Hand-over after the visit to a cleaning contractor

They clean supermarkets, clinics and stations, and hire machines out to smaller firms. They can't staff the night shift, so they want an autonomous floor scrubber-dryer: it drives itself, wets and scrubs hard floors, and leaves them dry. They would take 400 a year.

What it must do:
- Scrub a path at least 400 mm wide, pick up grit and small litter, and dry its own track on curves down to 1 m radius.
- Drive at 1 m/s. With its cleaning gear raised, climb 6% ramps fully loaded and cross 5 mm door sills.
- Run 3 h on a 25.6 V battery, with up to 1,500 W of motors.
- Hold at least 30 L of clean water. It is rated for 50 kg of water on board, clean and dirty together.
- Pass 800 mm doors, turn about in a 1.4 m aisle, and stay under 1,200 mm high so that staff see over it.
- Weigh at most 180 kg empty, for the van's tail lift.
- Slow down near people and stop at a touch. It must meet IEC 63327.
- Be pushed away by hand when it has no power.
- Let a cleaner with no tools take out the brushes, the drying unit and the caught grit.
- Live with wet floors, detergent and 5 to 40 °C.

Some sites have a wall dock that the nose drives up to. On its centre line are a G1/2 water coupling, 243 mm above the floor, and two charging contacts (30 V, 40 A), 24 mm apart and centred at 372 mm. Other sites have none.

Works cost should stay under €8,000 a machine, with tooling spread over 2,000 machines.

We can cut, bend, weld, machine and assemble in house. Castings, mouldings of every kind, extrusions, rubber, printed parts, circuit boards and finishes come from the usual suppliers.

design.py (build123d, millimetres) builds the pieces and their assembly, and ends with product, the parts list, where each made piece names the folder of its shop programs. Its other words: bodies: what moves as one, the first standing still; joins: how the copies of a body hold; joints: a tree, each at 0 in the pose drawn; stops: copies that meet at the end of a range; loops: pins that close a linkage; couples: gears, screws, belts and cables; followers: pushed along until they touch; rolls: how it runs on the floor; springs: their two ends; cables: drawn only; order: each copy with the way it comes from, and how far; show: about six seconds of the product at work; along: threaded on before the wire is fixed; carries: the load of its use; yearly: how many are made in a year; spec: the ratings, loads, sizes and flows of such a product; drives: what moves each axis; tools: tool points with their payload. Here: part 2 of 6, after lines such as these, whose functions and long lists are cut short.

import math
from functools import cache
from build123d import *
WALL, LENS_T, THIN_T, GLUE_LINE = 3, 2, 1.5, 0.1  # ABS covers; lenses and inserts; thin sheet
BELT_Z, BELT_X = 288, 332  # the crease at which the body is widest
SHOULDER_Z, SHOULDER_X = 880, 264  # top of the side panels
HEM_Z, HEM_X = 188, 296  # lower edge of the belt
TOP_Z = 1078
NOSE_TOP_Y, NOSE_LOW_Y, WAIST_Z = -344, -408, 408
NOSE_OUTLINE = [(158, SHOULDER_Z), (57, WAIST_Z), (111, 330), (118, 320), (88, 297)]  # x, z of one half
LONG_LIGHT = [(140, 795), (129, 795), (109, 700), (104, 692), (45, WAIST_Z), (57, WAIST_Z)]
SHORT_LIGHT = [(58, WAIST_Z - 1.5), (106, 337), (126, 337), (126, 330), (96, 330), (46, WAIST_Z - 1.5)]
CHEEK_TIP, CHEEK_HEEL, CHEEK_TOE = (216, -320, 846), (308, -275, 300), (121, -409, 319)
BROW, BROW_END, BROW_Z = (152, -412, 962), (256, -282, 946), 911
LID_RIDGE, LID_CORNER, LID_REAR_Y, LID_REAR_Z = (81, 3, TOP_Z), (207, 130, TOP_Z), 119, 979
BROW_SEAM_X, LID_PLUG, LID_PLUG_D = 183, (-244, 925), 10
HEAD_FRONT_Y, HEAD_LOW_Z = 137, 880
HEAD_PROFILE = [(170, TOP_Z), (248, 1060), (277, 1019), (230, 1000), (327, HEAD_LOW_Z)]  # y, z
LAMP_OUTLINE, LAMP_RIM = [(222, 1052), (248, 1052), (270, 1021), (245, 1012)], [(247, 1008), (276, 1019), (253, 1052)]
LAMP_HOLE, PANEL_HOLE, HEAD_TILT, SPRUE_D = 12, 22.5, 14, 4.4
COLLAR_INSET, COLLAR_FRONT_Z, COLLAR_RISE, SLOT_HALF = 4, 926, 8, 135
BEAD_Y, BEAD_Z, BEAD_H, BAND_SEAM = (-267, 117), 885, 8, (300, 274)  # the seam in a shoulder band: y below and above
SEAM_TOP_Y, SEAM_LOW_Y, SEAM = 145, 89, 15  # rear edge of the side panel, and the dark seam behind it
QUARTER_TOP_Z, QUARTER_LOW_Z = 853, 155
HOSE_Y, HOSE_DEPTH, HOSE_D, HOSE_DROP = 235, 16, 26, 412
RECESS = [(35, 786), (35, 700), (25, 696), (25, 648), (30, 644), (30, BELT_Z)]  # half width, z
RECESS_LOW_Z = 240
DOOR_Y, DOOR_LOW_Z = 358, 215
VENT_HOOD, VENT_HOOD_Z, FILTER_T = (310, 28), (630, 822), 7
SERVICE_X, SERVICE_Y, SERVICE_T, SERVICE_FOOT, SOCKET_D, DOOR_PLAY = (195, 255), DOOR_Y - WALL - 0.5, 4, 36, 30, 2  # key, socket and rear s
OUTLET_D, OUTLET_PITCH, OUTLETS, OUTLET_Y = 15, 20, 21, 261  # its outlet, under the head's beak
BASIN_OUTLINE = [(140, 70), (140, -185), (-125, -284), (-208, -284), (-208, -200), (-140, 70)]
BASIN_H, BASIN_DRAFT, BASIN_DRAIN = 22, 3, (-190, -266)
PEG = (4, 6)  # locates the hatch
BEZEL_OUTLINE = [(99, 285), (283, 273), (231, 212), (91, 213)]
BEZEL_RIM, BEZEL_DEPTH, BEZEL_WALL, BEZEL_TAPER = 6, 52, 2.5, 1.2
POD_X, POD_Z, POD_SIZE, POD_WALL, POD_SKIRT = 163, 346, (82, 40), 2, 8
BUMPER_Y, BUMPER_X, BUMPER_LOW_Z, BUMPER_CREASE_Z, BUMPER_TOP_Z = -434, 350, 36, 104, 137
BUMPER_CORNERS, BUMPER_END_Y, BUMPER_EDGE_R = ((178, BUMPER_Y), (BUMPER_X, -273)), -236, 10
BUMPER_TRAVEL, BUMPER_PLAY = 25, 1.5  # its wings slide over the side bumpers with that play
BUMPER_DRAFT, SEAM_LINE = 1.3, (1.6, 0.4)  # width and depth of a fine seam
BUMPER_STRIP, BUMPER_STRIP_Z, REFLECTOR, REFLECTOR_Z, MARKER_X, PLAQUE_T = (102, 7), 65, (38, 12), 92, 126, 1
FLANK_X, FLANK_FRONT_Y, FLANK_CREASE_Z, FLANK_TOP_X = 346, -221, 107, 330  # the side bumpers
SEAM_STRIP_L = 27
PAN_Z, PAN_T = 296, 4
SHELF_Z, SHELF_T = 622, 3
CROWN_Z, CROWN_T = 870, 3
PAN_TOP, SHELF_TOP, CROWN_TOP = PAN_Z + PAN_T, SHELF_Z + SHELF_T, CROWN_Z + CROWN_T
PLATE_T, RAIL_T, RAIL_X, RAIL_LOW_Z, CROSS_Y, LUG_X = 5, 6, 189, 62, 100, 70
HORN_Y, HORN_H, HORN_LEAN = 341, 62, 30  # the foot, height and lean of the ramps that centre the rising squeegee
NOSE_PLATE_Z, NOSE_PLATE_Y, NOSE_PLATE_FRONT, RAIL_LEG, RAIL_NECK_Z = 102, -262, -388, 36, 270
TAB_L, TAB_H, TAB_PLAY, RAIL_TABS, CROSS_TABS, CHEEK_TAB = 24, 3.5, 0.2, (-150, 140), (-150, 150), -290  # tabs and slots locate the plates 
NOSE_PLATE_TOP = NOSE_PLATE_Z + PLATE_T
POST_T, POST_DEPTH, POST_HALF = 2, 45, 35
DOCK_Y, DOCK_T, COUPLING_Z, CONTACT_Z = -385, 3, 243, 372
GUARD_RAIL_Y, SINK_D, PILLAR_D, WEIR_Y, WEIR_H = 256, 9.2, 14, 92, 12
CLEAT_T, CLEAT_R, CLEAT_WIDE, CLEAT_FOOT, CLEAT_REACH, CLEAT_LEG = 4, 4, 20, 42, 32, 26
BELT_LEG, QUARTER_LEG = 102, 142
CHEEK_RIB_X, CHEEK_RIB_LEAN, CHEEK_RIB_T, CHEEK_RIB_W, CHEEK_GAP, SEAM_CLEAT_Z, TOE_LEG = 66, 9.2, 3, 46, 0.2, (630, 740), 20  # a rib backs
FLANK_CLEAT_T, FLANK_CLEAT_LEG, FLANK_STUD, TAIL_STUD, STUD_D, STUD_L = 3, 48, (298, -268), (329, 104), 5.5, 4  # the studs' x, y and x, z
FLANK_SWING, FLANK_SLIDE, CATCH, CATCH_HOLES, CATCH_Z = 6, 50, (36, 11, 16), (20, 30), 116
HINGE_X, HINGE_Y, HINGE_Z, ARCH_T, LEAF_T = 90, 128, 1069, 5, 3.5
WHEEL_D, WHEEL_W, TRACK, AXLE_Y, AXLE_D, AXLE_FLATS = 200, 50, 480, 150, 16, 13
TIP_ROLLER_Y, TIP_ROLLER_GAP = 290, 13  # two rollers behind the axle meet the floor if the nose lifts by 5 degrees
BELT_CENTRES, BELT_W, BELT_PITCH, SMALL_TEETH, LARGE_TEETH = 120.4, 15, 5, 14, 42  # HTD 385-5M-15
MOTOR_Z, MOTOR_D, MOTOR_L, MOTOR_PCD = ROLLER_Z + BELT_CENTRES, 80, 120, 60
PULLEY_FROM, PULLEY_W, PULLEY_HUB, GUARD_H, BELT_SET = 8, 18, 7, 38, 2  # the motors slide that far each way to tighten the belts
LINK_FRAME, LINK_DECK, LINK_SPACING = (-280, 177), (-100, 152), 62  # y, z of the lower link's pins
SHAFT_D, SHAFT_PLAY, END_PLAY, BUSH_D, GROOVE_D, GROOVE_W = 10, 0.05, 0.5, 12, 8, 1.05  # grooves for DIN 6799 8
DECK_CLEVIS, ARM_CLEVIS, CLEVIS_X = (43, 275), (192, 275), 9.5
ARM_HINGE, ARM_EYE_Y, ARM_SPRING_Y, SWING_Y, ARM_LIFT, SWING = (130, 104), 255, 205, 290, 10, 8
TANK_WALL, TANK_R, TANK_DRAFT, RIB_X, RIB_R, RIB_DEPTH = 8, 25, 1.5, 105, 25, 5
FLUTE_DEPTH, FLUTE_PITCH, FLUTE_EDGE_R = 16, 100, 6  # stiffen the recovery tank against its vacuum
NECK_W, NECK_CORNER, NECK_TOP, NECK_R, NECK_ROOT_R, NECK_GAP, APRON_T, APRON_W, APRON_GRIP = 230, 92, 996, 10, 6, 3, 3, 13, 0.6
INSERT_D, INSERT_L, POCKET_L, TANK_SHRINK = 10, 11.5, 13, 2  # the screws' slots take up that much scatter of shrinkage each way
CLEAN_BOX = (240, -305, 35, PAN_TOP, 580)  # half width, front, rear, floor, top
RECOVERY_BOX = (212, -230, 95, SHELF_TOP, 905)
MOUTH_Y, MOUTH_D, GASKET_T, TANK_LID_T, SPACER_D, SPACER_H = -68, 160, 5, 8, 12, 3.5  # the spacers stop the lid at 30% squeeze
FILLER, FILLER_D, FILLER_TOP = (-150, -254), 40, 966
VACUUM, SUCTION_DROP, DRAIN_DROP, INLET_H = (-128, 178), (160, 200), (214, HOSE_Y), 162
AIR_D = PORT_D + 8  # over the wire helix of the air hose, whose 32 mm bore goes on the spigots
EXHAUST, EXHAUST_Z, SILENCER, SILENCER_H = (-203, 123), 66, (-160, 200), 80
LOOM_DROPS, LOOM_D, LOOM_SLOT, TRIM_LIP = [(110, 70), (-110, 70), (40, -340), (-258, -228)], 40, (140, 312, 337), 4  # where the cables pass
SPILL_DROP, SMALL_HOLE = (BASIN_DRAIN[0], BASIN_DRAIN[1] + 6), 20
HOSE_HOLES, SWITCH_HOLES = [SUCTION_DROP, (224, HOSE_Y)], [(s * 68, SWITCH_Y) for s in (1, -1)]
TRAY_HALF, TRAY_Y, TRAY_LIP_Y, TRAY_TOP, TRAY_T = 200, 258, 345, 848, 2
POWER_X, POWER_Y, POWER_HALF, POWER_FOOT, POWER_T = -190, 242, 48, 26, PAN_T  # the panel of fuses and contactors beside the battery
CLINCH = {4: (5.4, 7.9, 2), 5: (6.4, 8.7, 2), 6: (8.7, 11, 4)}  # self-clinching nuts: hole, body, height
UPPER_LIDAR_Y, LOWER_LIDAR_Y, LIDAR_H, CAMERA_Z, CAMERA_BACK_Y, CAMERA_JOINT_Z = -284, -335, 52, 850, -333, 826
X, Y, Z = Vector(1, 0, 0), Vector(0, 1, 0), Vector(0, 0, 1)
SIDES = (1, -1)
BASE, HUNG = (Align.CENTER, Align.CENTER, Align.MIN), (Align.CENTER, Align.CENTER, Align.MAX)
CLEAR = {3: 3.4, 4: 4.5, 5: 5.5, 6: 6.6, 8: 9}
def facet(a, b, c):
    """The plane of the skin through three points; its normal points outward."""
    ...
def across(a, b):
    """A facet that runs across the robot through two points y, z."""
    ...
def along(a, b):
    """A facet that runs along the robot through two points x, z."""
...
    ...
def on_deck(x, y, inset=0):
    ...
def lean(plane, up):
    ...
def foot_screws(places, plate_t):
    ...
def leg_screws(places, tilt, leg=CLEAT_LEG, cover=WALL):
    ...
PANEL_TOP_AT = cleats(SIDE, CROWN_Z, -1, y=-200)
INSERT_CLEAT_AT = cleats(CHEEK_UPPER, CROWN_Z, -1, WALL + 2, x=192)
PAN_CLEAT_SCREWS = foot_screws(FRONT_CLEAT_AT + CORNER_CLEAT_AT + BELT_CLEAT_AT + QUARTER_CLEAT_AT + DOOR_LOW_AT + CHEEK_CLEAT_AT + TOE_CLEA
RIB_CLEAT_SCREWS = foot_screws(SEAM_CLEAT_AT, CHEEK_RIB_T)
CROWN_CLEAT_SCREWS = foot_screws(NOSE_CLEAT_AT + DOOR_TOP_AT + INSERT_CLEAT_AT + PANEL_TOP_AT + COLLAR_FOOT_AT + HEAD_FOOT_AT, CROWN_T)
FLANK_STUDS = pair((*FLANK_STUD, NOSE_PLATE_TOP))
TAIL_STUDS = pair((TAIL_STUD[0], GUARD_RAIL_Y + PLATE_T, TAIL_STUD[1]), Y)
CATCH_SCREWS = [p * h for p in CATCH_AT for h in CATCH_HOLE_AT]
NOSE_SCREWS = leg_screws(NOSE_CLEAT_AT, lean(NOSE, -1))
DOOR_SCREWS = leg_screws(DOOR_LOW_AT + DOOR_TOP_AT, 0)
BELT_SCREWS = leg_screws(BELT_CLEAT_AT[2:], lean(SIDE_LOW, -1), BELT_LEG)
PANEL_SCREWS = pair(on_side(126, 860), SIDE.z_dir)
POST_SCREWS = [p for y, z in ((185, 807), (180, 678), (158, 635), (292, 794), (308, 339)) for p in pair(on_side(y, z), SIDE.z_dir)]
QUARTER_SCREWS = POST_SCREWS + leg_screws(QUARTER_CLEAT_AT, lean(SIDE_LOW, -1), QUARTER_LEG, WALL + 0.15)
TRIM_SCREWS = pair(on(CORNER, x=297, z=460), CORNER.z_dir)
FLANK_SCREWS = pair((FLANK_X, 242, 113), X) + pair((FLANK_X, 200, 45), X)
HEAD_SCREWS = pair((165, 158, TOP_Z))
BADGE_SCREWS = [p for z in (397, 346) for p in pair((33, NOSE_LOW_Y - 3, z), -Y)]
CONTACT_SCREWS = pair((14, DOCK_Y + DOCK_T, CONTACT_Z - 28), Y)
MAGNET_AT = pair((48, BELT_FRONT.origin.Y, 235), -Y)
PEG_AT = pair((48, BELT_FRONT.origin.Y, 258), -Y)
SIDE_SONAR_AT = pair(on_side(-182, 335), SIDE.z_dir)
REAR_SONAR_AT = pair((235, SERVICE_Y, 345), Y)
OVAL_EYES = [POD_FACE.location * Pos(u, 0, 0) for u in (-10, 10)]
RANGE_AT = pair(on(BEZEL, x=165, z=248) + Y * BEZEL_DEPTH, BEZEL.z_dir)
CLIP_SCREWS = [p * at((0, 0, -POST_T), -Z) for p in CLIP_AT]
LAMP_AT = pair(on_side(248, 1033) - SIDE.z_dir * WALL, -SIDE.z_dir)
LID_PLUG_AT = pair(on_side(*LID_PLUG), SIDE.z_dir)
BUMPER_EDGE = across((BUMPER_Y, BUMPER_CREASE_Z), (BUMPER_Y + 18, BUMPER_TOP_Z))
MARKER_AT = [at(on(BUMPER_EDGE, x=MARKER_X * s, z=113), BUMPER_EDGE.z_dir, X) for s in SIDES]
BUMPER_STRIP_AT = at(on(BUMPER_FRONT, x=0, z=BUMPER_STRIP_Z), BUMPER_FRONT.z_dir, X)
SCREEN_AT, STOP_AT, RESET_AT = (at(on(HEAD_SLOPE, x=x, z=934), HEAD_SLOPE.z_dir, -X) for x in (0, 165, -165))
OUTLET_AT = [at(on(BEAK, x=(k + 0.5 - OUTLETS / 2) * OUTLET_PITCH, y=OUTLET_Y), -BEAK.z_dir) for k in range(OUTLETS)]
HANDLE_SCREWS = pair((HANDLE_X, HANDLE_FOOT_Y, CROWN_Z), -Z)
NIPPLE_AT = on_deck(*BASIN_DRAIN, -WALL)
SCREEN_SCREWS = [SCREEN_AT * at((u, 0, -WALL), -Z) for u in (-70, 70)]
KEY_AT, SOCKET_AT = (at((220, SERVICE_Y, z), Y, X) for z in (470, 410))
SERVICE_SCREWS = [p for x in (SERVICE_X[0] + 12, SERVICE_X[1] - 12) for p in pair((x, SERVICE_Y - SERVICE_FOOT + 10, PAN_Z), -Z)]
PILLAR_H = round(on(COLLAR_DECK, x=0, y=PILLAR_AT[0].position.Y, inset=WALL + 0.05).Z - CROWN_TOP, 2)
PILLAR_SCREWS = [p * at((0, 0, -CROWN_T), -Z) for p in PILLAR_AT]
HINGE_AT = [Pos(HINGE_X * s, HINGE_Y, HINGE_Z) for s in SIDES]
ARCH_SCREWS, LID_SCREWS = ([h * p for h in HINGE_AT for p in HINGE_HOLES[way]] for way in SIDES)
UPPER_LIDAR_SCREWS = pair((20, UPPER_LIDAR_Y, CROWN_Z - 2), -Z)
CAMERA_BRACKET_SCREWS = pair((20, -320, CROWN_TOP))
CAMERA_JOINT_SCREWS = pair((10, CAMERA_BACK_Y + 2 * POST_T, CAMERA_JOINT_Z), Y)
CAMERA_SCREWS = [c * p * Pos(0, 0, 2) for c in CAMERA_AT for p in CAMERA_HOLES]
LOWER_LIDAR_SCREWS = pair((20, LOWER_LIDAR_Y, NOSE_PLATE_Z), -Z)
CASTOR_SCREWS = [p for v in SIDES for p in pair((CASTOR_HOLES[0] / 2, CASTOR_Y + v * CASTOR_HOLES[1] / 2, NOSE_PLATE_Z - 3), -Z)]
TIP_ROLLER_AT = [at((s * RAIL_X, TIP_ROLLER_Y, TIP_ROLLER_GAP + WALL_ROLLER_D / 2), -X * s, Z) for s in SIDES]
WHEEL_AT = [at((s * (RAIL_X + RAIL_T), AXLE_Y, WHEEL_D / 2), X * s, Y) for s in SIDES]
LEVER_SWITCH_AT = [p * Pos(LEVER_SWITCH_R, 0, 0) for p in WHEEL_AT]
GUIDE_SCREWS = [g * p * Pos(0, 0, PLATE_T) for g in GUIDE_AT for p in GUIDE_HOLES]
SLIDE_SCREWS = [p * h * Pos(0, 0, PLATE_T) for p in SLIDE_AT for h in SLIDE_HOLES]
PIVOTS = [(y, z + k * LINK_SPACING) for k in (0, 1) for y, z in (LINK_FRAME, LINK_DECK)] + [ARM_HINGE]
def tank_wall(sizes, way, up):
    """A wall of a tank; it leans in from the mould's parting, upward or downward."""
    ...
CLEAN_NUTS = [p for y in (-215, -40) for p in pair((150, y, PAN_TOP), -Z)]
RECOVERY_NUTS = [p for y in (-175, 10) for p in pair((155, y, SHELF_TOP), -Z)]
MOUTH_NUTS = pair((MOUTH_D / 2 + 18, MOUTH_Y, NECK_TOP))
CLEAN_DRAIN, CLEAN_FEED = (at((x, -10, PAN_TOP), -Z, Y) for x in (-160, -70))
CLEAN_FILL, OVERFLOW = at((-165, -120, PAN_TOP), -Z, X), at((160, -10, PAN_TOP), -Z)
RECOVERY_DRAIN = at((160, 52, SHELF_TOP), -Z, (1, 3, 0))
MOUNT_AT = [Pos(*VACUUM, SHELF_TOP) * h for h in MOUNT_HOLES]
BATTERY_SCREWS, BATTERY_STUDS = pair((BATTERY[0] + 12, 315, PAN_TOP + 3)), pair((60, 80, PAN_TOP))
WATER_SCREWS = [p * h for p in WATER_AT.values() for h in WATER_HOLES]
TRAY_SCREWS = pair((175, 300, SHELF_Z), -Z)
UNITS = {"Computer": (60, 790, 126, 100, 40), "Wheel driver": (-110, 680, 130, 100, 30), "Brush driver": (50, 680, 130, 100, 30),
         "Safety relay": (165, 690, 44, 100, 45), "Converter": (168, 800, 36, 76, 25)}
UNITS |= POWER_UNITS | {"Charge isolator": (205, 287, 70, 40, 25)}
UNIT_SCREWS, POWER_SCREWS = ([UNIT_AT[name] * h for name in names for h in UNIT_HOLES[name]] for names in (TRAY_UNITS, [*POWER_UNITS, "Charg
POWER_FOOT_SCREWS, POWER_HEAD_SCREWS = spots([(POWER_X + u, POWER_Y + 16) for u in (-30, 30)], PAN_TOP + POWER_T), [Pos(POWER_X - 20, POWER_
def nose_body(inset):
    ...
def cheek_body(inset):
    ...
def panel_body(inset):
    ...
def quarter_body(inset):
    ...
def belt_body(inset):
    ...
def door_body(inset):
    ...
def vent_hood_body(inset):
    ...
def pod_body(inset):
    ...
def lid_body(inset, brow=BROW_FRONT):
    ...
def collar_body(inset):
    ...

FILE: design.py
@cache
def head_body(inset):
    (y0, z0), (y1, z1) = HEAD_PROFILE[3:]
    foot = (y1 + 3 * (y1 - y0), z1 + 3 * (z1 - z0))
    with BuildPart() as body:
        with BuildSketch(Plane.YZ) as profile:
            Polygon((-300, TOP_Z), *HEAD_PROFILE[:4], foot, (-300, foot[1]), align=None)
            fillet(profile.vertices().sort_by_distance((y0, z0, 0))[0], 4)
            if inset:
                offset(amount=-inset, kind=Kind.ARC)
        extrude(amount=400, both=True)
        add(hull(both(SIDE, HEAD_EDGE), inset), mode=Mode.INTERSECT)
    return body.part


@cache
def bumper_body(inset):
    (x0, y0), (x1, y1) = BUMPER_CORNERS
    corner_edge = facet((x0, y0, BUMPER_CREASE_Z), (x1, y1, BUMPER_CREASE_Z), Vector(x0, y0, BUMPER_TOP_Z) - BUMPER_CORNER.z_dir * 18)
    side = along((FLANK_X + BUMPER_DRAFT, BUMPER_LOW_Z), (FLANK_X, FLANK_CREASE_Z)).offset(WALL + BUMPER_PLAY)
    side_edge = along((FLANK_X, FLANK_CREASE_Z), (FLANK_TOP_X, BUMPER_TOP_Z)).offset(WALL + BUMPER_PLAY)
    scoop = across((BUMPER_Y, 77), (BUMPER_Y + 27, BUMPER_TOP_Z))
    flank = Plane(Plane((62, BUMPER_Y, 77), z_dir=(-0.45, -0.7, 0.55)).location)
    with BuildPart() as body:
        add(hull([BUMPER_TOP, BUMPER_FRONT, BUMPER_EDGE, *both(BUMPER_CORNER, corner_edge, side, side_edge)], inset, BUMPER_EDGE_R))
        add(hull([Plane(f.origin, z_dir=-f.z_dir) for f in (scoop, *both(flank))], -inset), mode=Mode.SUBTRACT)
        if not inset:  # the seam down the middle
            with Locations(BUMPER_STRIP_AT):
                Box(SEAM_LINE[0], 120, 2 * SEAM_LINE[1], mode=Mode.SUBTRACT)
    return body.part


@cache
def flank_body(inset):
    return hull([FLANK, FLANK_EDGE, FLANK_TOP], inset, 6)


@cache
def guard_body(inset):
    with BuildPart() as body:
        with BuildSketch(Plane.XY.offset(-20)):
            with Locations((0, BELT_CENTRES / 2)):
                SlotCenterToCenter(BELT_CENTRES, 81.5 - 2 * inset, rotation=90)
        extrude(amount=20 + GUARD_H - inset, taper=2)
        fillet(body.edges().group_by(Axis.Z)[-1], 5 - inset)
    return body.part


@cache
def basin_body(inset):
    """In the frame of the collar's deck."""
    corners = [tuple(COLLAR_DECK.to_local_coords(on_deck(*p).position))[:2] for p in BASIN_OUTLINE]
    with BuildPart() as body:
        extrude(outline(Plane.XY.offset(inset), corners[::-1], 16 - inset, -inset * math.tan(math.radians(45 - BASIN_DRAFT / 2))), amount=250, taper=-BASIN_DRAFT)
        fillet(body.edges().group_by(Axis.Z)[0], 5 - inset)
    return body.part


def tank_box(sizes, inset):
    walls = [tank_wall(sizes, way, up) for way in (X, -X, Y, -Y) for up in SIDES]
    return hull([*walls, Plane.XY.offset(sizes[4]), Plane((0, 0, sizes[3]), z_dir=-Z)], inset, TANK_R)


def tank_rib(sizes, inset):
    with BuildPart() as rib:
        with BuildSketch():
            with Locations((0, (sizes[1] + sizes[2]) / 2)):
                SlotCenterToCenter(sizes[2] - sizes[1] - 130, 2 * (RIB_R + inset), rotation=90)
            split(bisect_by=Plane.YZ)
        revolve(axis=Axis.Y)
    return rib.part


def insert_boss(inset):
    """The blind pocket for an insert, or the wall that closes over it; the mould's hot pin gathers a little more powder."""
    over = 1.03 * inset
    with BuildPart() as boss:
        Cylinder(INSERT_D / 2 + over, POCKET_L + over, align=HUNG)
        if inset:
            fillet(boss.edges().sort_by(Axis.Z)[0], over)
    return boss.part


def clean_body(inset):
    floor, top = CLEAN_BOX[3:]
    rib, boss = tank_rib(CLEAN_BOX, inset), insert_boss(inset)
    with BuildPart() as body:
        add(tank_box(CLEAN_BOX, inset))
        with Locations(*((RIB_X * s, 0, z) for s in SIDES for z in (floor - RIB_R + RIB_DEPTH, top + RIB_R - RIB_DEPTH))):
            add(rib, mode=Mode.SUBTRACT)
        with Locations(*CLEAN_NUTS):
            add(boss, mode=Mode.SUBTRACT)
    return body.part


def neck_plan(plane, grow, tilt=0):
    """The rim of the recovery tank's neck, that much larger, as a plane of that tilt cuts it; its flats take the air ports."""
    with BuildSketch(plane) as plan:
        RectangleRounded(NECK_W + 2 * grow, (NECK_W + 2 * grow) / math.cos(math.radians(tilt)), NECK_CORNER + grow)
    return plan.sketch


def recovery_body(inset):
    """Fluted walls, a ribbed floor and a neck that takes up a third of the roof leave no wide flat under vacuum."""
    half, front, rear, floor, top = RECOVERY_BOX
    slope, out, r = math.tan(math.radians(TANK_DRAFT)), RIB_R - FLUTE_DEPTH, RIB_R + inset
    flute = turned([(0, -200), (r + 200 * slope, -200), (r, 0), (r + 200 * slope, 200), (0, 200)])
    places = [at((k * FLUTE_PITCH, y + s * out, (floor + top) / 2), Z, Y * s) for k in (-1, 0, 1) for y, s in ((rear, 1), (front, -1))]
    places += [at((s * (half + out), (front + rear + k * FLUTE_PITCH) / 2, (floor + top) / 2), Z, X * s) for k in SIDES for s in SIDES]
    rib, boss = tank_rib(RECOVERY_BOX, inset), insert_boss(inset)
    root = neck_plan(Plane((0, MOUTH_Y, top - inset)), (NECK_TOP - top + inset) * slope - inset)
    with BuildPart() as body:
        add(tank_box(RECOVERY_BOX, inset))
        extrude(root, amount=NECK_TOP - top, taper=TANK_DRAFT)
        fillet(body.edges().group_by(Axis.Z)[-1], NECK_R - inset)
        fillet(body.faces().filter_by(Axis.Z).sort_by(Axis.Z)[-2].inner_wires()[0].edges(), NECK_ROOT_R + inset)
        with Locations(*places):
            add(flute, mode=Mode.SUBTRACT)
        with Locations(*((k * FLUTE_PITCH, 0, floor - out) for k in (-1, 0, 1))):
            add(rib, mode=Mode.SUBTRACT)
        if not inset:
            fillet(sharp_edges(body.part), FLUTE_EDGE_R)
        with Locations(*RECOVERY_NUTS, *MOUTH_NUTS):
            add(boss, mode=Mode.SUBTRACT)
    return body.part


# ---------------------------------------------------------------- covers


def nose_moulding():
    edge = [NOSE_OUTLINE[0], *LONG_LIGHT[:-1], SHORT_LIGHT[-2], *NOSE_OUTLINE[2:]]
    with BuildPart() as nose:
        add(hollow(nose_body))
        trim(outline(NOSE, [on_nose(*p) for p in whole(edge)], 2.1))
        trim(outline(NOSE, [on_nose(*p) for p in whole([(72, 868), (49, 772)])], 4), mode=Mode.SUBTRACT)  # the cameras' way
        trim(outline(NOSE, [on_nose(*p) for p in whole([(24, CONTACT_Z + 21), (24, CONTACT_Z - 21)])], 4), mode=Mode.SUBTRACT)
    return nose.part


def make_nose():
    with BuildPart() as nose:
        add(nose_moulding())
        bore(NOSE_SCREWS + BADGE_SCREWS, CLEAR[4], 8, 1)
    return laid(nose.part, NOSE)


def light_plane(points):
    return NOSE if points is LONG_LIGHT else NOSE_LOW


def make_light(points):
    """A light guide, let into the nose's edge."""
    plane = light_plane(points)
    with BuildPart() as light:
        sheet(outline(plane, [on_nose(*p) for p in points], 1.9, -0.15 if plane is NOSE else -0.05), -plane.z_dir, WALL)
    return light.part


def make_long_light():
    return make_light(LONG_LIGHT)


def make_short_light():
    return make_light(SHORT_LIGHT)


def make_left_cheek():
    gap = 1.5
    inner = [on(CHEEK_UPPER, x=NOSE_OUTLINE[0][0] + gap, z=SHOULDER_Z - 1), on(CHEEK_UPPER, x=NOSE_OUTLINE[1][0] + 2, z=WAIST_Z), (121, -403, 320), on(CHEEK_LEDGE, x=92, z=297)]
    outer = [on(CHEEK_LEDGE, x=305, z=297), crease(CHEEK, CORNER, 461, -1), on(CORNER, x=302, z=494), on(CORNER, x=276, z=634), crease(CHEEK, CORNER, 646, -1)]
    with BuildPart() as cheek:
        add(hollow(cheek_body))
        trim(outline(CHEEK, [*inner, *outer, on(CHEEK_UPPER, x=213, z=845), on(CHEEK_UPPER, x=167, z=SHOULDER_Z - 1)], 3.1), 90)
        trim(outline(CHEEK, [on_nose(*p) for p in SHORT_LIGHT[1:5]], 2, gap), 30, Mode.SUBTRACT)  # the light runs on to the pod
        with BuildSketch(OVAL):
            SlotOverall(*POD_SIZE)
        extrude(amount=20, both=True, mode=Mode.SUBTRACT)
    return laid(cheek.part, CHEEK)


def make_right_cheek():
    return mirrored(make_left_cheek())


def make_corner_insert():
    plane = CHEEK_UPPER.offset(-WALL)
    with BuildPart() as insert:
        sheet(outline(plane, [on(plane, x=x, z=z) for x, z in ((164, CROWN_Z - 1), (212, CROWN_Z - 1), (203, 828), (164, 828))], 1), -plane.z_dir, LENS_T)
    return insert.part


def make_corner_trim():
    edge = [crease(CORNER, CHEEK, 297, 1), crease(CORNER, SIDE, 297, -0.5), crease(CORNER, SIDE, 484, -0.5), on(CORNER, x=304, z=492), crease(CORNER, CHEEK, 460, 1)]
    with BuildPart() as piece:
        sheet(outline(CORNER, edge, 1), -CORNER.z_dir, WALL)
        bore(TRIM_SCREWS[:1], CLEAR[4], 5, 1)
    return piece.part


def make_left_panel():
    front = [crease(SIDE, CORNER, BELT_Z + 2, 3), crease(SIDE, CORNER, 488, 3), on(CORNER, x=305, z=497), on(CORNER, x=239, z=862), on(CORNER, x=257, z=SHOULDER_Z)]
    rear = [on_side(SEAM_TOP_Y - 14, SHOULDER_Z), on_side(SEAM_TOP_Y, SHOULDER_Z - 12), on_side(SEAM_LOW_Y, BELT_Z + 2)]
    with BuildPart() as panel:
        add(hollow(panel_body))
        trim(outline(SIDE, front + rear, 3.1), 90)
        bore(PANEL_SCREWS[:1], CLEAR[4], 5, 1)
        bore(SIDE_SONAR_AT[:1], 15, 5, 1)
    return laid(panel.part, SIDE)


def make_right_panel():
    return mirrored(make_left_panel())


def make_side_belt():
    edge = [crease(SIDE_LOW, BELT_CORNER, BELT_Z - 1, 3), on_side(SEAM_LOW_Y, BELT_Z - 1), on_side(SEAM_LOW_Y + 5, HEM_Z), crease(SIDE_LOW, BELT_CORNER, HEM_Z, 3)]
    with BuildPart() as belt:
        sheet(outline(SIDE_LOW, edge, 2), -SIDE_LOW.z_dir, WALL)
        bore(BELT_SCREWS[:1], CLEAR[4], 5, 1)
    return belt.part

def make_left_quarter():
    edge = [(SEAM_TOP_Y + SEAM, QUARTER_TOP_Z), (325, QUARTER_TOP_Z), (333, BELT_Z), (324, QUARTER_LOW_Z), (SEAM_LOW_Y + SEAM + 3, QUARTER_LOW_Z), (SEAM_LOW_Y + SEAM, BELT_Z)]
    recess = [(HOSE_Y + u, z) for u, z in whole([*RECESS[:-1], (RECESS[-1][0], RECESS_LOW_Z)])]
    with BuildPart() as quarter:
        add(hollow(quarter_body))
        trim(outline(SIDE, [on_side(*p) for p in edge], 4), 90)
        trim(outline(SIDE, [on_side(*p) for p in recess], 3.1), 90, Mode.SUBTRACT)
        bore(QUARTER_SCREWS[::2], CLEAR[4], 5, 1)
    return laid(quarter.part, SIDE)


def make_right_quarter():
    return mirrored(make_left_quarter())


def band(front, rear):
    """A length of the dark band between a rear quarter and the head; each end is its y below and above."""
    low, high = QUARTER_TOP_Z + 1, HEAD_LOW_Z - 1
    edge = [(front[0], low), (rear[0], low), (rear[1], high), (front[1], high)]
    with BuildPart() as piece:
        sheet(outline(SIDE.offset(-WALL), [on_side(*p) for p in edge], 1), SIDE.z_dir, LENS_T)
    return piece.part


def make_shoulder_band():
    return band((SEAM_TOP_Y + SEAM, SEAM_TOP_Y + SEAM + 2), BAND_SEAM)


def make_band_end():
    return band([y + SEAM_LINE[0] for y in BAND_SEAM], (324, 324))


def bezel_outline(back, grow):
    """The outline of a belt recess, that far behind its rim, on a plane parallel to the rim."""
    plane = Plane(BEZEL.origin + Y * back, x_dir=BEZEL.x_dir, z_dir=BEZEL.z_dir)
    return outline(plane, [on(plane, x=x, z=z) for x, z in BEZEL_OUTLINE], 13 + grow, grow)


def make_front_belt():
    ends = [crease(BELT_CORNER, side, z, -1.5) for side, z in ((SIDE, PAN_Z + 10), (SIDE_LOW, BELT_Z), (SIDE_LOW, HEM_Z - 10))]
    seat = bezel_outline(0, -BEZEL_RIM - 0.1)  # the bezels taper into their seats
    with BuildPart() as belt:
        add(hollow(belt_body))
        trim(outline(BELT_FRONT, whole([tuple(p) for p in ends])), 200)
        split(bisect_by=Plane.XY.offset(PAN_Z - 1), keep=Keep.BOTTOM)
        split(bisect_by=Plane.XY.offset(HEM_Z), keep=Keep.TOP)
        with BuildPart(mode=Mode.SUBTRACT):
            extrude(seat, amount=120, dir=Y)
            mirror(about=Plane.YZ)
        bore([at((0, BELT_FRONT.origin.Y, COUPLING_Z), -Y)], 30, 5, 1)
        bore(MAGNET_AT, 10.1, 5, 1)
        bore(PEG_AT, PEG[0] + 0.5, 5, 1)
    return belt.part


def make_hatch():
    plane = BELT_FRONT.offset(THIN_T)
    with BuildPart() as hatch:
        sheet(outline(plane, [on(plane, x=x, z=z) for x, z in whole([(85, PAN_Z - 1), (65, 206)])], 2), Y, THIN_T)
    return hatch.part


def bezel_body():
    with BuildPart() as body:
        extrude(bezel_outline(0, 0), amount=BEZEL_WALL, dir=Y)
        loft([bezel_outline(BEZEL_WALL, -BEZEL_RIM), bezel_outline(BEZEL_DEPTH + BEZEL_WALL, -BEZEL_RIM - BEZEL_TAPER)], ruled=True)
    return body.part


def bezel_room():
    with BuildPart() as room:
        loft([bezel_outline(0, -BEZEL_RIM - BEZEL_WALL), bezel_outline(BEZEL_DEPTH, -BEZEL_RIM - BEZEL_WALL - BEZEL_TAPER)], ruled=True)
    return room.part


def make_left_bezel():
    with BuildPart() as bezel:
        add(bezel_body())
        add(bezel_room(), mode=Mode.SUBTRACT)
        bore(RANGE_AT[:1], 18, 5, 1)
    return bezel.part


def make_right_bezel():
    return mirrored(make_left_bezel())


def oval_body(inset):
    length, width = POD_SIZE
    steps = ((Plane.XY.offset(-POD_SKIRT), length, width), (Plane.XY.offset(3 - inset / 2), length - 0.4, width - 0.4), (POD_FACE.offset(-inset), 48, 26))
    with BuildPart() as body:
        for plane, a, b in steps:
            with BuildSketch(plane):
                SlotOverall(a - 2 * inset, b - 2 * inset)
        loft(ruled=True)
    return body.part


def make_oval_pod():
    with BuildPart() as pod:
        add(oval_body(0))
        add(oval_body(POD_WALL), mode=Mode.SUBTRACT)
        bore(OVAL_EYES, 15, POD_WALL + 0.5, 1)
    return pod.part


def make_camera_pod():
    with BuildPart() as pod:
        add(hollow(pod_body))
        split(bisect_by=NOSE, keep=Keep.TOP)
        for middle, wide, high, r in ((on(POD_FRONT, x=0, z=CAMERA_Z), 89, 27, 13), (LOWER_CAMERA.offset(30).origin, 83, 11, 4)):
            with BuildSketch(Plane(middle, x_dir=X, z_dir=NOSE.z_dir).offset(-22)):
                RectangleRounded(wide, high, r)
            extrude(amount=40, taper=1, mode=Mode.SUBTRACT)
    return laid(pod.part, NOSE)


def make_badge():
    """Of painted ABS: it covers the dock's contacts, and cannot bridge them."""
    with BuildPart() as badge:
        half = [(28, 415), (44, 407), (44, 390), (26, CONTACT_Z), (44, 354), (44, 337), (28, 329)]
        sheet(outline(NOSE_LOW, [on(NOSE_LOW, x=x, z=z) for x, z in whole(half)], 8), -Y, 3)
        bore(BADGE_SCREWS, CLEAR[4], 5, 1)
    return badge.part


def lid_moulding():
    wedge = [on_side(*p) for p in ((-250, BROW_Z), (LID_REAR_Y + 20, LID_REAR_Z + 3), (LID_REAR_Y + 20, 890), (-250, 890))]
    with BuildPart() as lid:
        add(hollow(lid_body))
        split(bisect_by=Plane.XY.offset(BROW_Z), keep=Keep.TOP)
        split(bisect_by=Plane.XZ.offset(-LID_REAR_Y), keep=Keep.TOP)
        with BuildPart(mode=Mode.SUBTRACT):
            trim(outline(SIDE, wedge), 30, Mode.ADD)
            mirror(about=Plane.YZ)
        trim(outline(Plane.XY.offset(BROW_Z), whole([(116, -389), (146, -360)]), 3.1), 30, Mode.SUBTRACT)  # the brow's notch
    return lid.part


def make_lid():
    with BuildPart() as lid:
        add(lid_moulding())
        bore(LID_PLUG_AT, LID_PLUG_D, WALL + 1, 1)
    return lid.part


def make_hinge_plate():
    with BuildPart() as plate:
        sheet(outline(Plane.XY.offset(TOP_Z - WALL), whole([(180, LID_REAR_Y - 1), (76, 14)]), 4), -Z, ARCH_T)
        trim(outline(Plane.XY.offset(TOP_Z - WALL), whole([(122, 88), (70, 36)]), 8), mode=Mode.SUBTRACT)
        bore(LID_SCREWS, 4, LEAF_T + ARCH_T)
    return plate.part


def deck_openings():
    trim(neck_plan(Plane(on_deck(0, MOUTH_Y)), 1 + NECK_GAP, COLLAR_RISE), WALL + 1, Mode.SUBTRACT)
    bore([on_deck(*FILLER)], FILLER_D + 2 * NECK_GAP, WALL + 1, WALL + 1)
    bore([NIPPLE_AT], 10, 2 * WALL + 1, 1)


def make_collar():
    deck = lambda x, y: on(COLLAR_DECK, x=x, y=y)
    with BuildPart() as collar:
        add(hollow(collar_body))
        split(bisect_by=Plane.XY.offset(CROWN_TOP + 0.3), keep=Keep.TOP)
        split(bisect_by=Plane.XZ.offset(-LID_REAR_Y), keep=Keep.TOP)
        trim(outline(COLLAR_DECK, [deck(*p) for p in whole([(SLOT_HALF, -380), (SLOT_HALF, -329)])], 6.1), 90, Mode.SUBTRACT)  # the lidar's slot
        deck_openings()
        screws = foot_screws(PANEL_TOP_AT + INSERT_CLEAT_AT, CROWN_T)
        bore([at(deck(p.position.X, p.position.Y), COLLAR_DECK.z_dir) for p in screws], 12, WALL + 1, 1)  # a key reaches the covers' screws
    return laid(collar.part, COLLAR_DECK)


def make_collar_bead():
    """The bead along the collar, above a side panel."""
    face = SIDE.offset(-COLLAR_INSET)
    with BuildPart() as bead:
        with BuildSketch(face.shift_origin(on(face, y=sum(BEAD_Y) / 2, z=BEAD_Z))):
            SlotOverall(BEAD_Y[1] - BEAD_Y[0], BEAD_H)
        extrude(amount=LENS_T)
    return bead.part


def make_basin():
    """Catches what is spilt at the two mouths, and drains it to the floor."""
    with BuildPart() as basin:
        add(COLLAR_DECK.location * hollow(basin_body))
        split(bisect_by=COLLAR_DECK.offset(BASIN_H), keep=Keep.BOTTOM)
        deck_openings()
    return laid(basin.part, COLLAR_DECK)


def make_neck_seal():
    """A rubber ring under the collar's sloping deck; its lip is stretched round the tank's neck."""
    with BuildPart() as ring:
        trim(neck_plan(Plane.XY, 1 + APRON_W), APRON_T / 2, Mode.ADD)
        trim(neck_plan(Plane.XY, 1 - APRON_GRIP, COLLAR_RISE), mode=Mode.SUBTRACT)
    return ring.part


def make_filler_seal():
    r = FILLER_D / 2
    with BuildPart() as ring:
        with BuildSketch():
            Circle(r + APRON_W)
            Ellipse(r - APRON_GRIP, r / COLLAR_DECK.z_dir.Z - APRON_GRIP, mode=Mode.SUBTRACT)
        extrude(amount=APRON_T / 2, both=True)
    return ring.part


def head_moulding():
    corner = [on_side(*p) for p in ((HEAD_FRONT_Y - 10, 919), (HEAD_FRONT_Y + 43, HEAD_LOW_Z - 10), (HEAD_FRONT_Y - 10, HEAD_LOW_Z - 10))]
    with BuildPart() as shell:
        add(hollow(head_body))
        split(bisect_by=Plane.XY.offset(HEAD_LOW_Z), keep=Keep.TOP)
        split(bisect_by=Plane.XZ.offset(-HEAD_FRONT_Y), keep=Keep.BOTTOM)
        with BuildPart(mode=Mode.SUBTRACT):
            trim(outline(SIDE, corner), 30, Mode.ADD)
            mirror(about=Plane.YZ)
    return shell.part


def make_head():
    with BuildPart() as head:
        add(head_moulding())
        rod(SPRUE_D, HEAD_GATE - HEAD_DRAW, HEAD_GATE + HEAD_DRAW * HEAD_DRAW.dot(Vector(0, *HEAD_PROFILE[-1]) - HEAD_GATE))  # the sprue's stub
        bore(HEAD_SCREWS + SCREEN_SCREWS, CLEAR[4], 4, 1)
        bore(LAMP_AT, LAMP_HOLE, 4, 1)
        bore(OUTLET_AT, OUTLET_D, 3.5, 1)
        bore([STOP_AT, RESET_AT, SCREEN_AT], PANEL_HOLE, 4, 1)  # for 22 mm buttons to IEC 60947, and the screen's plug
    return head.part


def make_lamp_lens():
    with BuildPart() as lens:
        sheet(outline(SIDE, [on_side(*p) for p in LAMP_OUTLINE], 2), SIDE.z_dir, LENS_T)
    return lens.part


def make_lamp_rim():
    with BuildPart() as rim:
        sheet(outline(SIDE, [on_side(*p) for p in LAMP_OUTLINE[1:] + LAMP_RIM], 1), SIDE.z_dir, LENS_T)
    return rim.part


def make_rear_door():
    """No lead ties it to the frame: with its four screws out it lifts clear."""
    edge = [on(DOOR_CORNER, x=260, z=CROWN_Z), (327, 335, BELT_Z), (301, 330, DOOR_LOW_Z)]
    with BuildPart() as door:
        add(hollow(door_body))
        trim(outline(DOOR, whole([tuple(p) for p in edge]), 4), 90)
        trim(vents(DOOR_Y), 5, Mode.SUBTRACT)
        bore(DOOR_SCREWS, CLEAR[4], 5, 1)
        for places, flange in ((REAR_SONAR_AT, 20), ([KEY_AT], 30), ([SOCKET_AT], SOCKET_D + 8)):
            bore(places, flange + 2 * DOOR_PLAY, 1, 5)
    return door.part


def make_vent_hood():
    """Bonded over the door's slots against splashes, and open only downward, 40 mm below them."""
    with BuildPart() as hood:
        add(hollow(vent_hood_body))
        split(bisect_by=DOOR.offset(GLUE_LINE), keep=Keep.TOP)
        split(bisect_by=Plane.XY.offset(VENT_HOOD_Z[0]), keep=Keep.TOP)
    return hood.part


def make_front_bumper():
    lip_end = FLANK_FRONT_Y - BUMPER_TRAVEL - 7  # the top lip stays ahead of the side bumpers
    with BuildPart() as bumper:
        add(hollow(bumper_body))
        split(bisect_by=Plane.XY.offset(BUMPER_LOW_Z), keep=Keep.TOP)
        split(bisect_by=Plane.XZ.offset(-BUMPER_END_Y), keep=Keep.TOP)
        trim(outline(BUMPER_TOP, whole([(152, -392), (301, lip_end), (FLANK_TOP_X + 5, lip_end), (FLANK_TOP_X + 5, -200)]), 10.5), 20, Mode.SUBTRACT)
        bore(MARKER_AT, 6, 4, 1)
    return bumper.part


def plaque(size, r):
    with BuildPart() as piece:
        with BuildSketch():
            RectangleRounded(*size, r)
        extrude(amount=PLAQUE_T)
    return piece.part


def make_bumper_strip():
    return plaque(BUMPER_STRIP, 3)


def make_left_flank():
    edge = [(FLANK_X, y, z) for y, z in ((FLANK_FRONT_Y, 160), (FLANK_FRONT_Y, 34), (-12, 28), (205, 30), (329, 160))]
    with BuildPart() as flank:
        add(hollow(flank_body))
        split(bisect_by=Plane.YZ.offset(304), keep=Keep.TOP)
        trim(outline(FLANK, edge), 90)
        bore(FLANK_SCREWS[::2], CLEAR[4], 5, 1)
    return flank.part


def make_right_flank():
    return mirrored(make_left_flank())


def make_seam_strip():
    """Bonded behind a side bumper's front edge: the dark band between that and the front bumper."""
    side, edge = (f.offset(-WALL - GLUE_LINE) for f in (FLANK, FLANK_EDGE))
    knee, top = Plane.XZ.offset(-FLANK_FRONT_Y).intersect(side.intersect(edge)), on(edge, y=FLANK_FRONT_Y, z=BUMPER_TOP_Z - 6)
    with BuildPart() as strip:
        corners = [(knee.X, BUMPER_LOW_Z), (knee.X, knee.Z), (top.X, top.Z)]
        extrude(section(Plane.XZ.offset(-BUMPER_END_Y), corners, THIN_T, WALL), amount=-SEAM_STRIP_L)
    return strip.part


# ---------------------------------------------------------------- welded frame


def make_pan():
    notch = [(327, HOSE_Y - 33), (286, HOSE_Y - 33), (286, HOSE_Y + 33), (327, HOSE_Y + 33)]
    with BuildPart() as pan:
        flat(whole([(95, DOCK_Y + DOCK_T), (302, -272), (306, -271), (327, -254), *notch, (327, 322), (270, 348)]), PAN_Z, PAN_T, 3)
        bore([Pos(p.position.X, p.position.Y, PAN_TOP) for p in PAN_CLEAT_SCREWS + SERVICE_SCREWS], CLEAR[4], PAN_T)
        for places, d in ((BATTERY_SCREWS, CLINCH[6][0]), (WATER_SCREWS + BATTERY_STUDS + POWER_SCREWS[-2:] + POWER_FOOT_SCREWS, 4), ([CLEAN_DRAIN, OVERFLOW], 40), ([CLEAN_FILL, CLEAN_FEED], 27)):
            bore(places, d, 10, 10)
        for points, d in (([*HOSE_HOLES, SILENCER], AIR_D + 8), (LOOM_DROPS, LOOM_D)):
            bore(spots(points, PAN_TOP), d, PAN_T)
        tab_slots(whole([(RAIL_X + RAIL_T / 2, y) for y in RAIL_TABS]), RAIL_T, TAB_L, PAN_Z)
        tab_slots(whole([(LUG_X + PLATE_T / 2, CHEEK_TAB)]), PLATE_T, TAB_L, PAN_Z)
        tab_slots([(x, CROSS_Y + PAN_T / 2) for x in CROSS_TABS], TAB_L, PAN_T, PAN_Z)
        tank_slots(CLEAN_NUTS)
    return pan.part


def make_rail():
    """Its front leg stands on the nose plate, and takes a knock on the bumper back to the axle; the raised roller motors lie under its neck."""
    front, rear = NOSE_PLATE_Y - RAIL_LEG, NOSE_PLATE_Y
    leg, neck = [(front, PAN_Z), (front, NOSE_PLATE_TOP), (rear, NOSE_PLATE_TOP)], [(rear, 190), (-222, RAIL_NECK_Z), (-55, RAIL_NECK_Z), (0, 255)]
    heel = [(ARM_EYE_Y - 13, 120), (ARM_EYE_Y + 11, 120), (TIP_ROLLER_Y - 18, 31), (TIP_ROLLER_Y + 16, 31)]  # carries an anti-tip roller
    back, top = heel[-1][0], RAIL_LOW_Z + HORN_H
    horn = [(back, RAIL_LOW_Z), (HORN_Y, RAIL_LOW_Z), (HORN_Y + HORN_H * math.tan(math.radians(HORN_LEAN)), top), (back, top)]  # stops the raised bar plate before a wall roller meets a side bumper
    with BuildPart() as rail:
        upright([*leg, *neck, (45, 180), (100, RAIL_LOW_Z), (215, RAIL_LOW_Z), *heel, *horn, (back, PAN_Z)], RAIL_X, RAIL_T)
        fillet([rail.edges().sort_by_distance((RAIL_X + RAIL_T / 2, *p))[0] for p in neck], MOTOR_D / 2)
        fillet(ShapeList(sharp_edges(rail.part)).filter_by(Axis.X), 2)
        for y in RAIL_TABS:
            upright(tabs([y], PAN_Z), RAIL_X, RAIL_T)
        bore(TIP_ROLLER_AT[:1], 12, RAIL_T)
        bore(LEVER_SWITCH_AT[:1], 12.5, RAIL_T)
        trim(outline(Plane.YZ, [(190, 234), (256, 234), (256, 280), (190, 280)], 12), mode=Mode.SUBTRACT)  # the drain hoses' way
        bore([at((RAIL_X + RAIL_T, *p), X) for p in PIVOTS[::2]], SHAFT_D + 2, RAIL_T)  # the shafts of the links and the squeegee arm come in here
        with BuildSketch(Plane(WHEEL_AT[0])):
            Circle(AXLE_D / 2 + 0.1)
            Rectangle(AXLE_FLATS + 0.2, 2 * AXLE_D, mode=Mode.INTERSECT)
        extrude(amount=-RAIL_T, mode=Mode.SUBTRACT)
    return rail.part


def make_cross_member():
    face = Plane.XZ.offset(-CROSS_Y)
    with BuildPart() as member:
        sheet(outline(face, [*whole([(RAIL_X, PAN_Z), (RAIL_X, 80)]), *tabs(CROSS_TABS, PAN_Z)]), Y, PAN_T)
        for side in SIDES:
            trim(outline(face, [(side * x, z) for x, z in ((20, 150), (178, 150), (178, 288), (20, 288))], 12), 10, Mode.SUBTRACT)
    return member.part


def lug(points, x, t, pins):
    with BuildPart() as piece:
        upright(points, x, t)
        trim_corners = [e for e in piece.edges().filter_by(Axis.X) if min(math.dist(p, (e.center().Y, e.center().Z)) for p in pins) < 20]
        if trim_corners:
            fillet(trim_corners, 8)
        bore([at((x + t, *p), X) for p in pins], SHAFT_D, t)
    return piece.part


def make_link_cheek():
    front, rear = LINK_FRAME[0] - 35, NOSE_PLATE_Y
    foot, head = tabs([CHEEK_TAB], NOSE_PLATE_TOP, -1), tabs([CHEEK_TAB], PAN_Z)[::-1]
    return lug([(front, NOSE_PLATE_TOP), *foot, (rear, NOSE_PLATE_TOP), (rear, PAN_Z), *head, (front, PAN_Z)], LUG_X, PLATE_T, PIVOTS[0:4:2])


def make_arm_lug():
    (y, z), root = ARM_HINGE, CROSS_Y + PAN_T
    return lug([(root, z - 22), (y + 13, z - 13), (y + 13, z + 13), (root, z + 22)], LUG_X, PLATE_T, [ARM_HINGE])


def make_clevis_lug():
    rise = PAN_Z - DECK_CLEVIS[1]
    return lug([(-16, rise), (-10, -11), (10, -11), (16, rise)], CLEVIS_X, PAN_T, [(0, 0)])


def make_nose_plate():
    """It lies behind the bumper's travel and ahead of the rollers' way out; an ear at each side takes a side bumper's fork."""
    x, y = FLANK_STUD
    half = [(190, NOSE_PLATE_FRONT), (x + 26, NOSE_PLATE_Y), (x + 26, y + 12), (x - 6, y + 12), (x - 14, NOSE_PLATE_Y)]
    with BuildPart() as plate:
        flat(whole(half), NOSE_PLATE_Z, PLATE_T, 1.5)
        for places, d in ((CASTOR_SCREWS, CLEAR[8]), (GUIDE_SCREWS + SLIDE_SCREWS, CLEAR[5]), (FLANK_STUDS, 4), (spots(SWITCH_HOLES, NOSE_PLATE_Z), SMALL_HOLE)):
            bore(places, d, 10, 10)
        tab_slots(whole([(LUG_X + PLATE_T / 2, CHEEK_TAB)]), PLATE_T, TAB_L, NOSE_PLATE_Z)
        with Locations(*LOWER_LIDAR_SCREWS):
            CounterSinkHole(CLEAR[4] / 2, SINK_D / 2, PLATE_T, 90)
    return plate.part


def make_dock_plate():
    with BuildPart() as plate:
        sheet(outline(Plane.XZ.offset(-DOCK_Y), whole([(26, COUPLING_Z - 26), (46, PAN_Z - 10), (46, CONTACT_Z + 33)]), 6), Y, DOCK_T)
        bore(CONTACT_SCREWS, CLEAR[4], DOCK_T)
        bore([at((0, DOCK_Y + DOCK_T, z), Y) for z in (COUPLING_Z, CONTACT_Z)], 21.5, DOCK_T)  # for G1/2, and the contacts' leads
    return plate.part


def make_guard_rail():
    """Stands out from the frame rail behind the wheel, and carries the tail of a side bumper."""
    outer, inner = FLANK_X - WALL - FLANK_CLEAT_T - CLEAT_R, RAIL_X + RAIL_T
    with BuildPart() as rail:
        sheet(outline(Plane.XZ.offset(-GUARD_RAIL_Y), [(outer, 126), (294, 126), (inner, 205), (inner, 162), (274, 96), (outer, 96)], 2), Y, PLATE_T)
        bore(TAIL_STUDS[:1] + CATCH_SCREWS[:2], 4, CATCH[1] + PLATE_T)
    return rail.part


def make_recess_cheek():
    """Carries a wall of the hose's recess on below the pan."""
    inner, low = on_side(0, PAN_Z).X - POST_DEPTH, RECESS_LOW_Z - 4
    edge = [(on_side(0, z).X - WALL - 1.5, z) for z in (PAN_Z, BELT_Z, low)]
    with BuildPart() as cheek:
        sheet(outline(Plane.XZ, [*edge, (inner, low), (inner, PAN_Z)], 1), Y, PAN_T)
    return cheek.part


def make_power_panel():
    """Screwed in between pan and shelf once the clean tank has passed."""
    x, z, wide, high, _ = UNITS["Precharge relay"]
    corners = [(POWER_Y + POWER_FOOT, PAN_TOP + POWER_T), (POWER_Y, PAN_TOP + POWER_T), (POWER_Y, SHELF_Z), (POWER_Y - POWER_FOOT, SHELF_Z)]
    with BuildPart() as panel:
        extrude(section(Plane.YZ.offset(POWER_X), corners, POWER_T), amount=POWER_HALF, both=True)
        box((x - high / 2, POWER_X), (POWER_Y - POWER_T, POWER_Y), (z - wide, z + wide))  # a lobe for the precharge relay
        bore(POWER_SCREWS[:-2] + POWER_HEAD_SCREWS, 4, 10)
        bore(POWER_FOOT_SCREWS, CLEAR[4], POWER_T)
    return panel.part


def rear_bracket(top):
    """An angle on the pan, close behind the door."""
    inner, outer = SERVICE_X
    extrude(section(Plane.YZ.offset(inner), [(SERVICE_Y - SERVICE_FOOT, PAN_TOP), (SERVICE_Y, PAN_TOP), (SERVICE_Y, top)], SERVICE_T), amount=outer - inner)
    bore(SERVICE_SCREWS[::2], 4, PAN_T + SERVICE_T)


def make_service_panel():
    top, outer = KEY_AT.position.Z + 22, SERVICE_X[1]
    with BuildPart() as panel:
        rear_bracket(top)
        trim(outline(DOOR, [(x, DOOR_Y, z) for x, z in ((outer, 380), (outer, top), (outer - 15, top))]), mode=Mode.SUBTRACT)  # clears the door's corner
        for place, d in ((REAR_SONAR_AT[0], 15), (KEY_AT, PANEL_HOLE), (SOCKET_AT, SOCKET_D + 0.5)):
            bore([place], d, SERVICE_T)
    return panel.part


def make_sonar_bracket():
    with BuildPart() as bracket:
        rear_bracket(REAR_SONAR_AT[1].position.Z + 18)
        mirror(about=Plane.YZ, mode=Mode.REPLACE)
        bore(REAR_SONAR_AT[1:], 15, SERVICE_T)
    return bracket.part

def make_left_post():
    """A hat section: its channel is the drain hose's recess, its front flange backs the seam."""
    near, far = HOSE_Y - POST_HALF, HOSE_Y + POST_HALF
    hat = [(318, -WALL), (far, -WALL), (far, -POST_DEPTH), (near, -POST_DEPTH), (near, -WALL), (SEAM_LOW_Y - 16, -WALL)]
    with BuildPart() as post:
        extrude(section(SOLE.offset(10), hat, POST_T), amount=-620)
        trim(outline(Plane.YZ, [(SEAM_LOW_Y - 14, PAN_TOP), (330, PAN_TOP), (330, CROWN_Z), (SEAM_TOP_Y - 32, CROWN_Z)]))
        bore(PANEL_SCREWS[:1] + POST_SCREWS[::2], CLINCH[4][0], WALL + POST_T + 1)
        bore(CLIP_SCREWS[:1], CLEAR[4], POST_T + 1, 1)
    return post.part


def make_right_post():
    return mirrored(make_left_post())


def make_corner_post():
    face, low = CORNER.offset(-WALL - 0.2), PAN_TOP + 0.2
    inner = [crease(face, CHEEK.offset(-WALL), z, 1.5) for z in (low, CHEEK_TIP[2] - 10)] + [crease(face, CHEEK_UPPER.offset(-WALL - 2), CROWN_Z, 1.5)]
    with BuildPart() as post:
        sheet(outline(face, [*inner, *(crease(face, SIDE.offset(-WALL), z, -2) for z in (CROWN_Z, low))], 1), -face.z_dir, PAN_T)
        bore(TRIM_SCREWS[:1], 4, 10)
    return post.part


def make_cheek_rib():
    """Stands between pan and crown. A cheek lies on its front edge from the waist upward, and two cleats hold it there."""
    low, high = PAN_TOP, CROWN_Z - CHEEK_RIB_T * math.sin(math.radians(CHEEK_RIB_LEAN))
    edge = [(-378, low), (-378, 365), (NOSE_LOW_Y, 395), (NOSE_LOW_Y, 815), (-336, 815), (-328, high), (-296, high), (NOSE_LOW_Y + 14 + CHEEK_RIB_W, WAIST_Z), (-345, low)]
    with BuildPart() as rib:
        blank = outline(CHEEK_RIB, [on(CHEEK_RIB, y=y, z=z) for y, z in edge])
        sheet(blank & cheek_body(WALL + CHEEK_GAP), -CHEEK_RIB.z_dir, CHEEK_RIB_T)
        bore(RIB_CLEAT_SCREWS[::2], CLEAR[4], CHEEK_RIB_T)
    return rib.part


def make_shelf():
    half = round(on(SIDE, y=0, z=SHELF_TOP - 6, inset=POST_DEPTH + POST_T).X - 0.15, 1)
    seat = CORNER.offset(-WALL - PAN_T - 0.25)
    ear = [tuple(on(seat, y=y, z=SHELF_TOP))[:2] for y in (-292, -268)]
    with BuildPart() as shelf:
        channel = section(Plane.XZ.offset(240), [(half, SHELF_TOP - 30), (half, SHELF_TOP), (-half, SHELF_TOP), (-half, SHELF_TOP - 30)], SHELF_T)
        extrude(channel, amount=-240 - TRAY_LIP_Y + 5)
        flat(whole([(200, -305), *ear, (ear[1][0], -246), (half - 8, -246), (half - 8, -240)]), SHELF_Z, SHELF_T)
        for places, d in ((MOUNT_AT, CLEAR[6]), (TRAY_SCREWS, CLEAR[5]), (POWER_HEAD_SCREWS, CLEAR[4]), ([RECOVERY_DRAIN], 40)):
            bore(places, d, 6, 6)
        bore(spots([SUCTION_DROP, EXHAUST, FILLER], SHELF_TOP), AIR_D + 8, SHELF_T)
        trim(outline(Plane.XY.offset(SHELF_Z), whole([LOOM_SLOT[:2], (LOOM_SLOT[0], 400)]), 12, TRIM_LIP + 2), 5, Mode.SUBTRACT)
        tank_slots(RECOVERY_NUTS)
    return shelf.part


def make_weir():
    """Welded across the shelf: what leaks in the tank's bay runs off the shelf's edges, and not to the electrics."""
    with BuildPart() as weir:
        sheet(outline(Plane.XZ.offset(-WEIR_Y), whole([(240, SHELF_TOP), (240, SHELF_TOP + WEIR_H)]), 1), Y, SHELF_T)
    return weir.part


def make_crown():
    facets = [f.offset(-WALL - 0.5) for f in (NOSE, CHEEK_UPPER, CORNER, SIDE, DOOR_CORNER, DOOR)]
    front = RECOVERY_BOX[1] - 3
    with BuildPart() as crown:
        flat(whole([tuple(crease(a, b, CROWN_TOP))[:2] for a, b in zip(facets, facets[1:])]), CROWN_Z, CROWN_T, 2)
        trim(outline(Plane.XY.offset(CROWN_Z), whole([(RECOVERY_BOX[0] + 3, front), (RECOVERY_BOX[0] + 3, 250)]), 20), 5, Mode.SUBTRACT)
        bore(spots([FILLER], CROWN_TOP), FILLER_D + 10, CROWN_T)
        bore(CROWN_CLEAT_SCREWS + PILLAR_SCREWS + UPPER_LIDAR_SCREWS + CAMERA_BRACKET_SCREWS, CLEAR[4], 6, 1)
        bore([Pos(0, UPPER_LIDAR_Y, CROWN_TOP)], 14, CROWN_T)  # the lidar's plug
        bore(spots([SPILL_DROP], CROWN_TOP), SMALL_HOLE, CROWN_T)
        bore(HANDLE_SCREWS, CLEAR[6], CROWN_T)
    return crown.part


def make_arch():
    """Lines the head, backs the lid's seam and carries the hinges."""
    side, edge = SIDE.offset(-WALL - 0.1), HEAD_EDGE.offset(-WALL - 0.1)
    knee = Plane.XZ.intersect(side.intersect(edge))
    foot = CROWN_TOP + ARCH_T * SIDE.z_dir.Z
    half = [(on(side, y=0, z=foot).X, foot), (knee.X, knee.Z), (on(edge, y=0, z=TOP_Z - WALL).X, TOP_Z - WALL)]
    with BuildPart() as arch:
        extrude(section(Plane.XZ.offset(-LID_REAR_Y - 2), whole(half), ARCH_T), amount=-47)
        with Locations(*HINGE_AT):
            Box(44, 14, 20, mode=Mode.SUBTRACT)
        bore(ARCH_SCREWS + HEAD_SCREWS, 4, LEAF_T + ARCH_T + 1)
    return arch.part


def make_slot_liner():
    with BuildPart() as liner:
        extrude(section(Plane.XY.offset(CROWN_TOP), whole([(SLOT_HALF + 8, -325), (SLOT_HALF + 8, -292), (72, -244)]), POST_T), amount=48)
    return liner.part


def make_pillar():
    with BuildPart() as pillar:
        Cylinder(PILLAR_D / 2, 2 * PILLAR_H, align=BASE)
        split(bisect_by=Plane((0, 0, PILLAR_H), z_dir=COLLAR_DECK.z_dir), keep=Keep.BOTTOM)
        blind_thread([at((0, 0, 0), -Z)], 4, 8)
    return pillar.part


def cleat(tilt, leg=CLEAT_LEG, screwed=False):
    """An angle between a plate of the frame and the back of a cover."""
    with BuildPart() as piece:
        corners = [(leg * math.sin(tilt), leg * math.cos(tilt)), (0, 0), (CLEAT_FOOT, 0)]
        extrude(section(Plane.XZ, corners, CLEAT_T, CLEAT_R), amount=CLEAT_WIDE / 2, both=True)
        bore(foot_screws([Location()], 0) + (leg_screws([Location()], tilt, leg, 0) if screwed else []), 4, CLEAT_T + 1, 1)
    return piece.part


def make_foot_cleat():
    return cleat(lean(SIDE, 1))


def make_top_cleat():
    return cleat(lean(SIDE, -1))


def make_nose_cleat():
    return cleat(lean(NOSE, -1), screwed=True)


def make_square_cleat():
    return cleat(0, screwed=True)


def make_cheek_cleat():
    return cleat(lean(CHEEK, 1), 40)


def make_toe_cleat():
    return cleat(lean(CHEEK_LEDGE, 1), TOE_LEG)


def make_seam_cleat():
    return cleat(math.asin(CHEEK_UPPER.z_dir.dot(CHEEK_RIB.z_dir)))


def make_insert_cleat():
    return cleat(lean(CHEEK_UPPER, -1))


def make_belt_cleat():
    return cleat(lean(SIDE_LOW, -1), BELT_LEG, True)


def make_quarter_cleat():
    return cleat(lean(SIDE_LOW, -1), QUARTER_LEG, True)


def make_corner_cleat():
    return cleat(lean(BELT_CORNER, -1), 40)


def make_left_flank_cleat():
    """Backs a side bumper from end to end, with a fork on a stud at each end. Pulled off its magnetic catch, the tail swings out past the squeegee;
    the bumper then draws back off its front stud, and rollers and debris tray lie open."""
    t, outer, (x, y), (tail_x, z) = FLANK_CLEAT_T, FLANK_X - WALL, FLANK_STUD, TAIL_STUD
    top, front, rear, end = NOSE_PLATE_TOP + t, BUMPER_END_Y + SEAM_STRIP_L + 1, 170, TAIL_STUDS[0].position.Y + STUD_L - 0.1
    low, high, slot = top - FLANK_CLEAT_LEG, CATCH_Z + CATCH[2] / 2, (STUD_D + 0.5) / 2
    fork = whole([(-slot - 2, -8), (-slot, -4), (-slot, slot)])
    tail = [(150, low), (178, 37), (206, 37), (end - 10, 90), (end - 10, high), (228, high), (205, 98), (150, 98)]
    plan = [(x - 10, y - 8), *((x + u, y + v) for u, v in fork), (x + 9, y - 8), (outer - 12, y + 18), (outer - 12, front), (FLANK_X, front), (FLANK_X, rear),
            (x + 14, rear), (x + 14, front + 40), (x, front), (x, y + 18), (x - 10, y + 8)]
    with BuildPart() as piece:
        extrude(section(Plane.XZ.offset(8 - y), [(outer, low), (outer, top), (x - 10, top)], t, CLEAT_R), amount=y - 8 - rear)
        trim(outline(Plane.XY, plan))
        upright(tail, outer - t, t)
        extrude(section(Plane.XY.offset(z), [(outer, end - 12), (outer, end), (tail_x - 8, end)], t, CLEAT_R), amount=10, both=True)
        trim(outline(Plane.XZ.offset(-end), [(tail_x + v, z + u) for u, v in fork]), t + 1, Mode.SUBTRACT)
        bore(FLANK_SCREWS[::2], 4, 9)
    return piece.part


def make_right_flank_cleat():
    return mirrored(make_left_flank_cleat())


def make_camera_bracket():
    with BuildPart() as bracket:
        corners = [(UPPER_LIDAR_Y + 14, CROWN_Z), (CAMERA_BACK_Y, CROWN_Z), (CAMERA_BACK_Y, CAMERA_JOINT_Z - 8)]
        extrude(section(Plane.YZ, corners, POST_T), amount=34, both=True)
        bore(CAMERA_BRACKET_SCREWS + CAMERA_JOINT_SCREWS, CLINCH[4][0], 6)
        bore(UPPER_LIDAR_SCREWS, CLEAR[4], 3, 1)
        bore([Pos(0, UPPER_LIDAR_Y, CROWN_Z)], 14, POST_T)
        bore(CAMERA_SCREWS[:2], CLEAR[3], 3, 1)
    return bracket.part
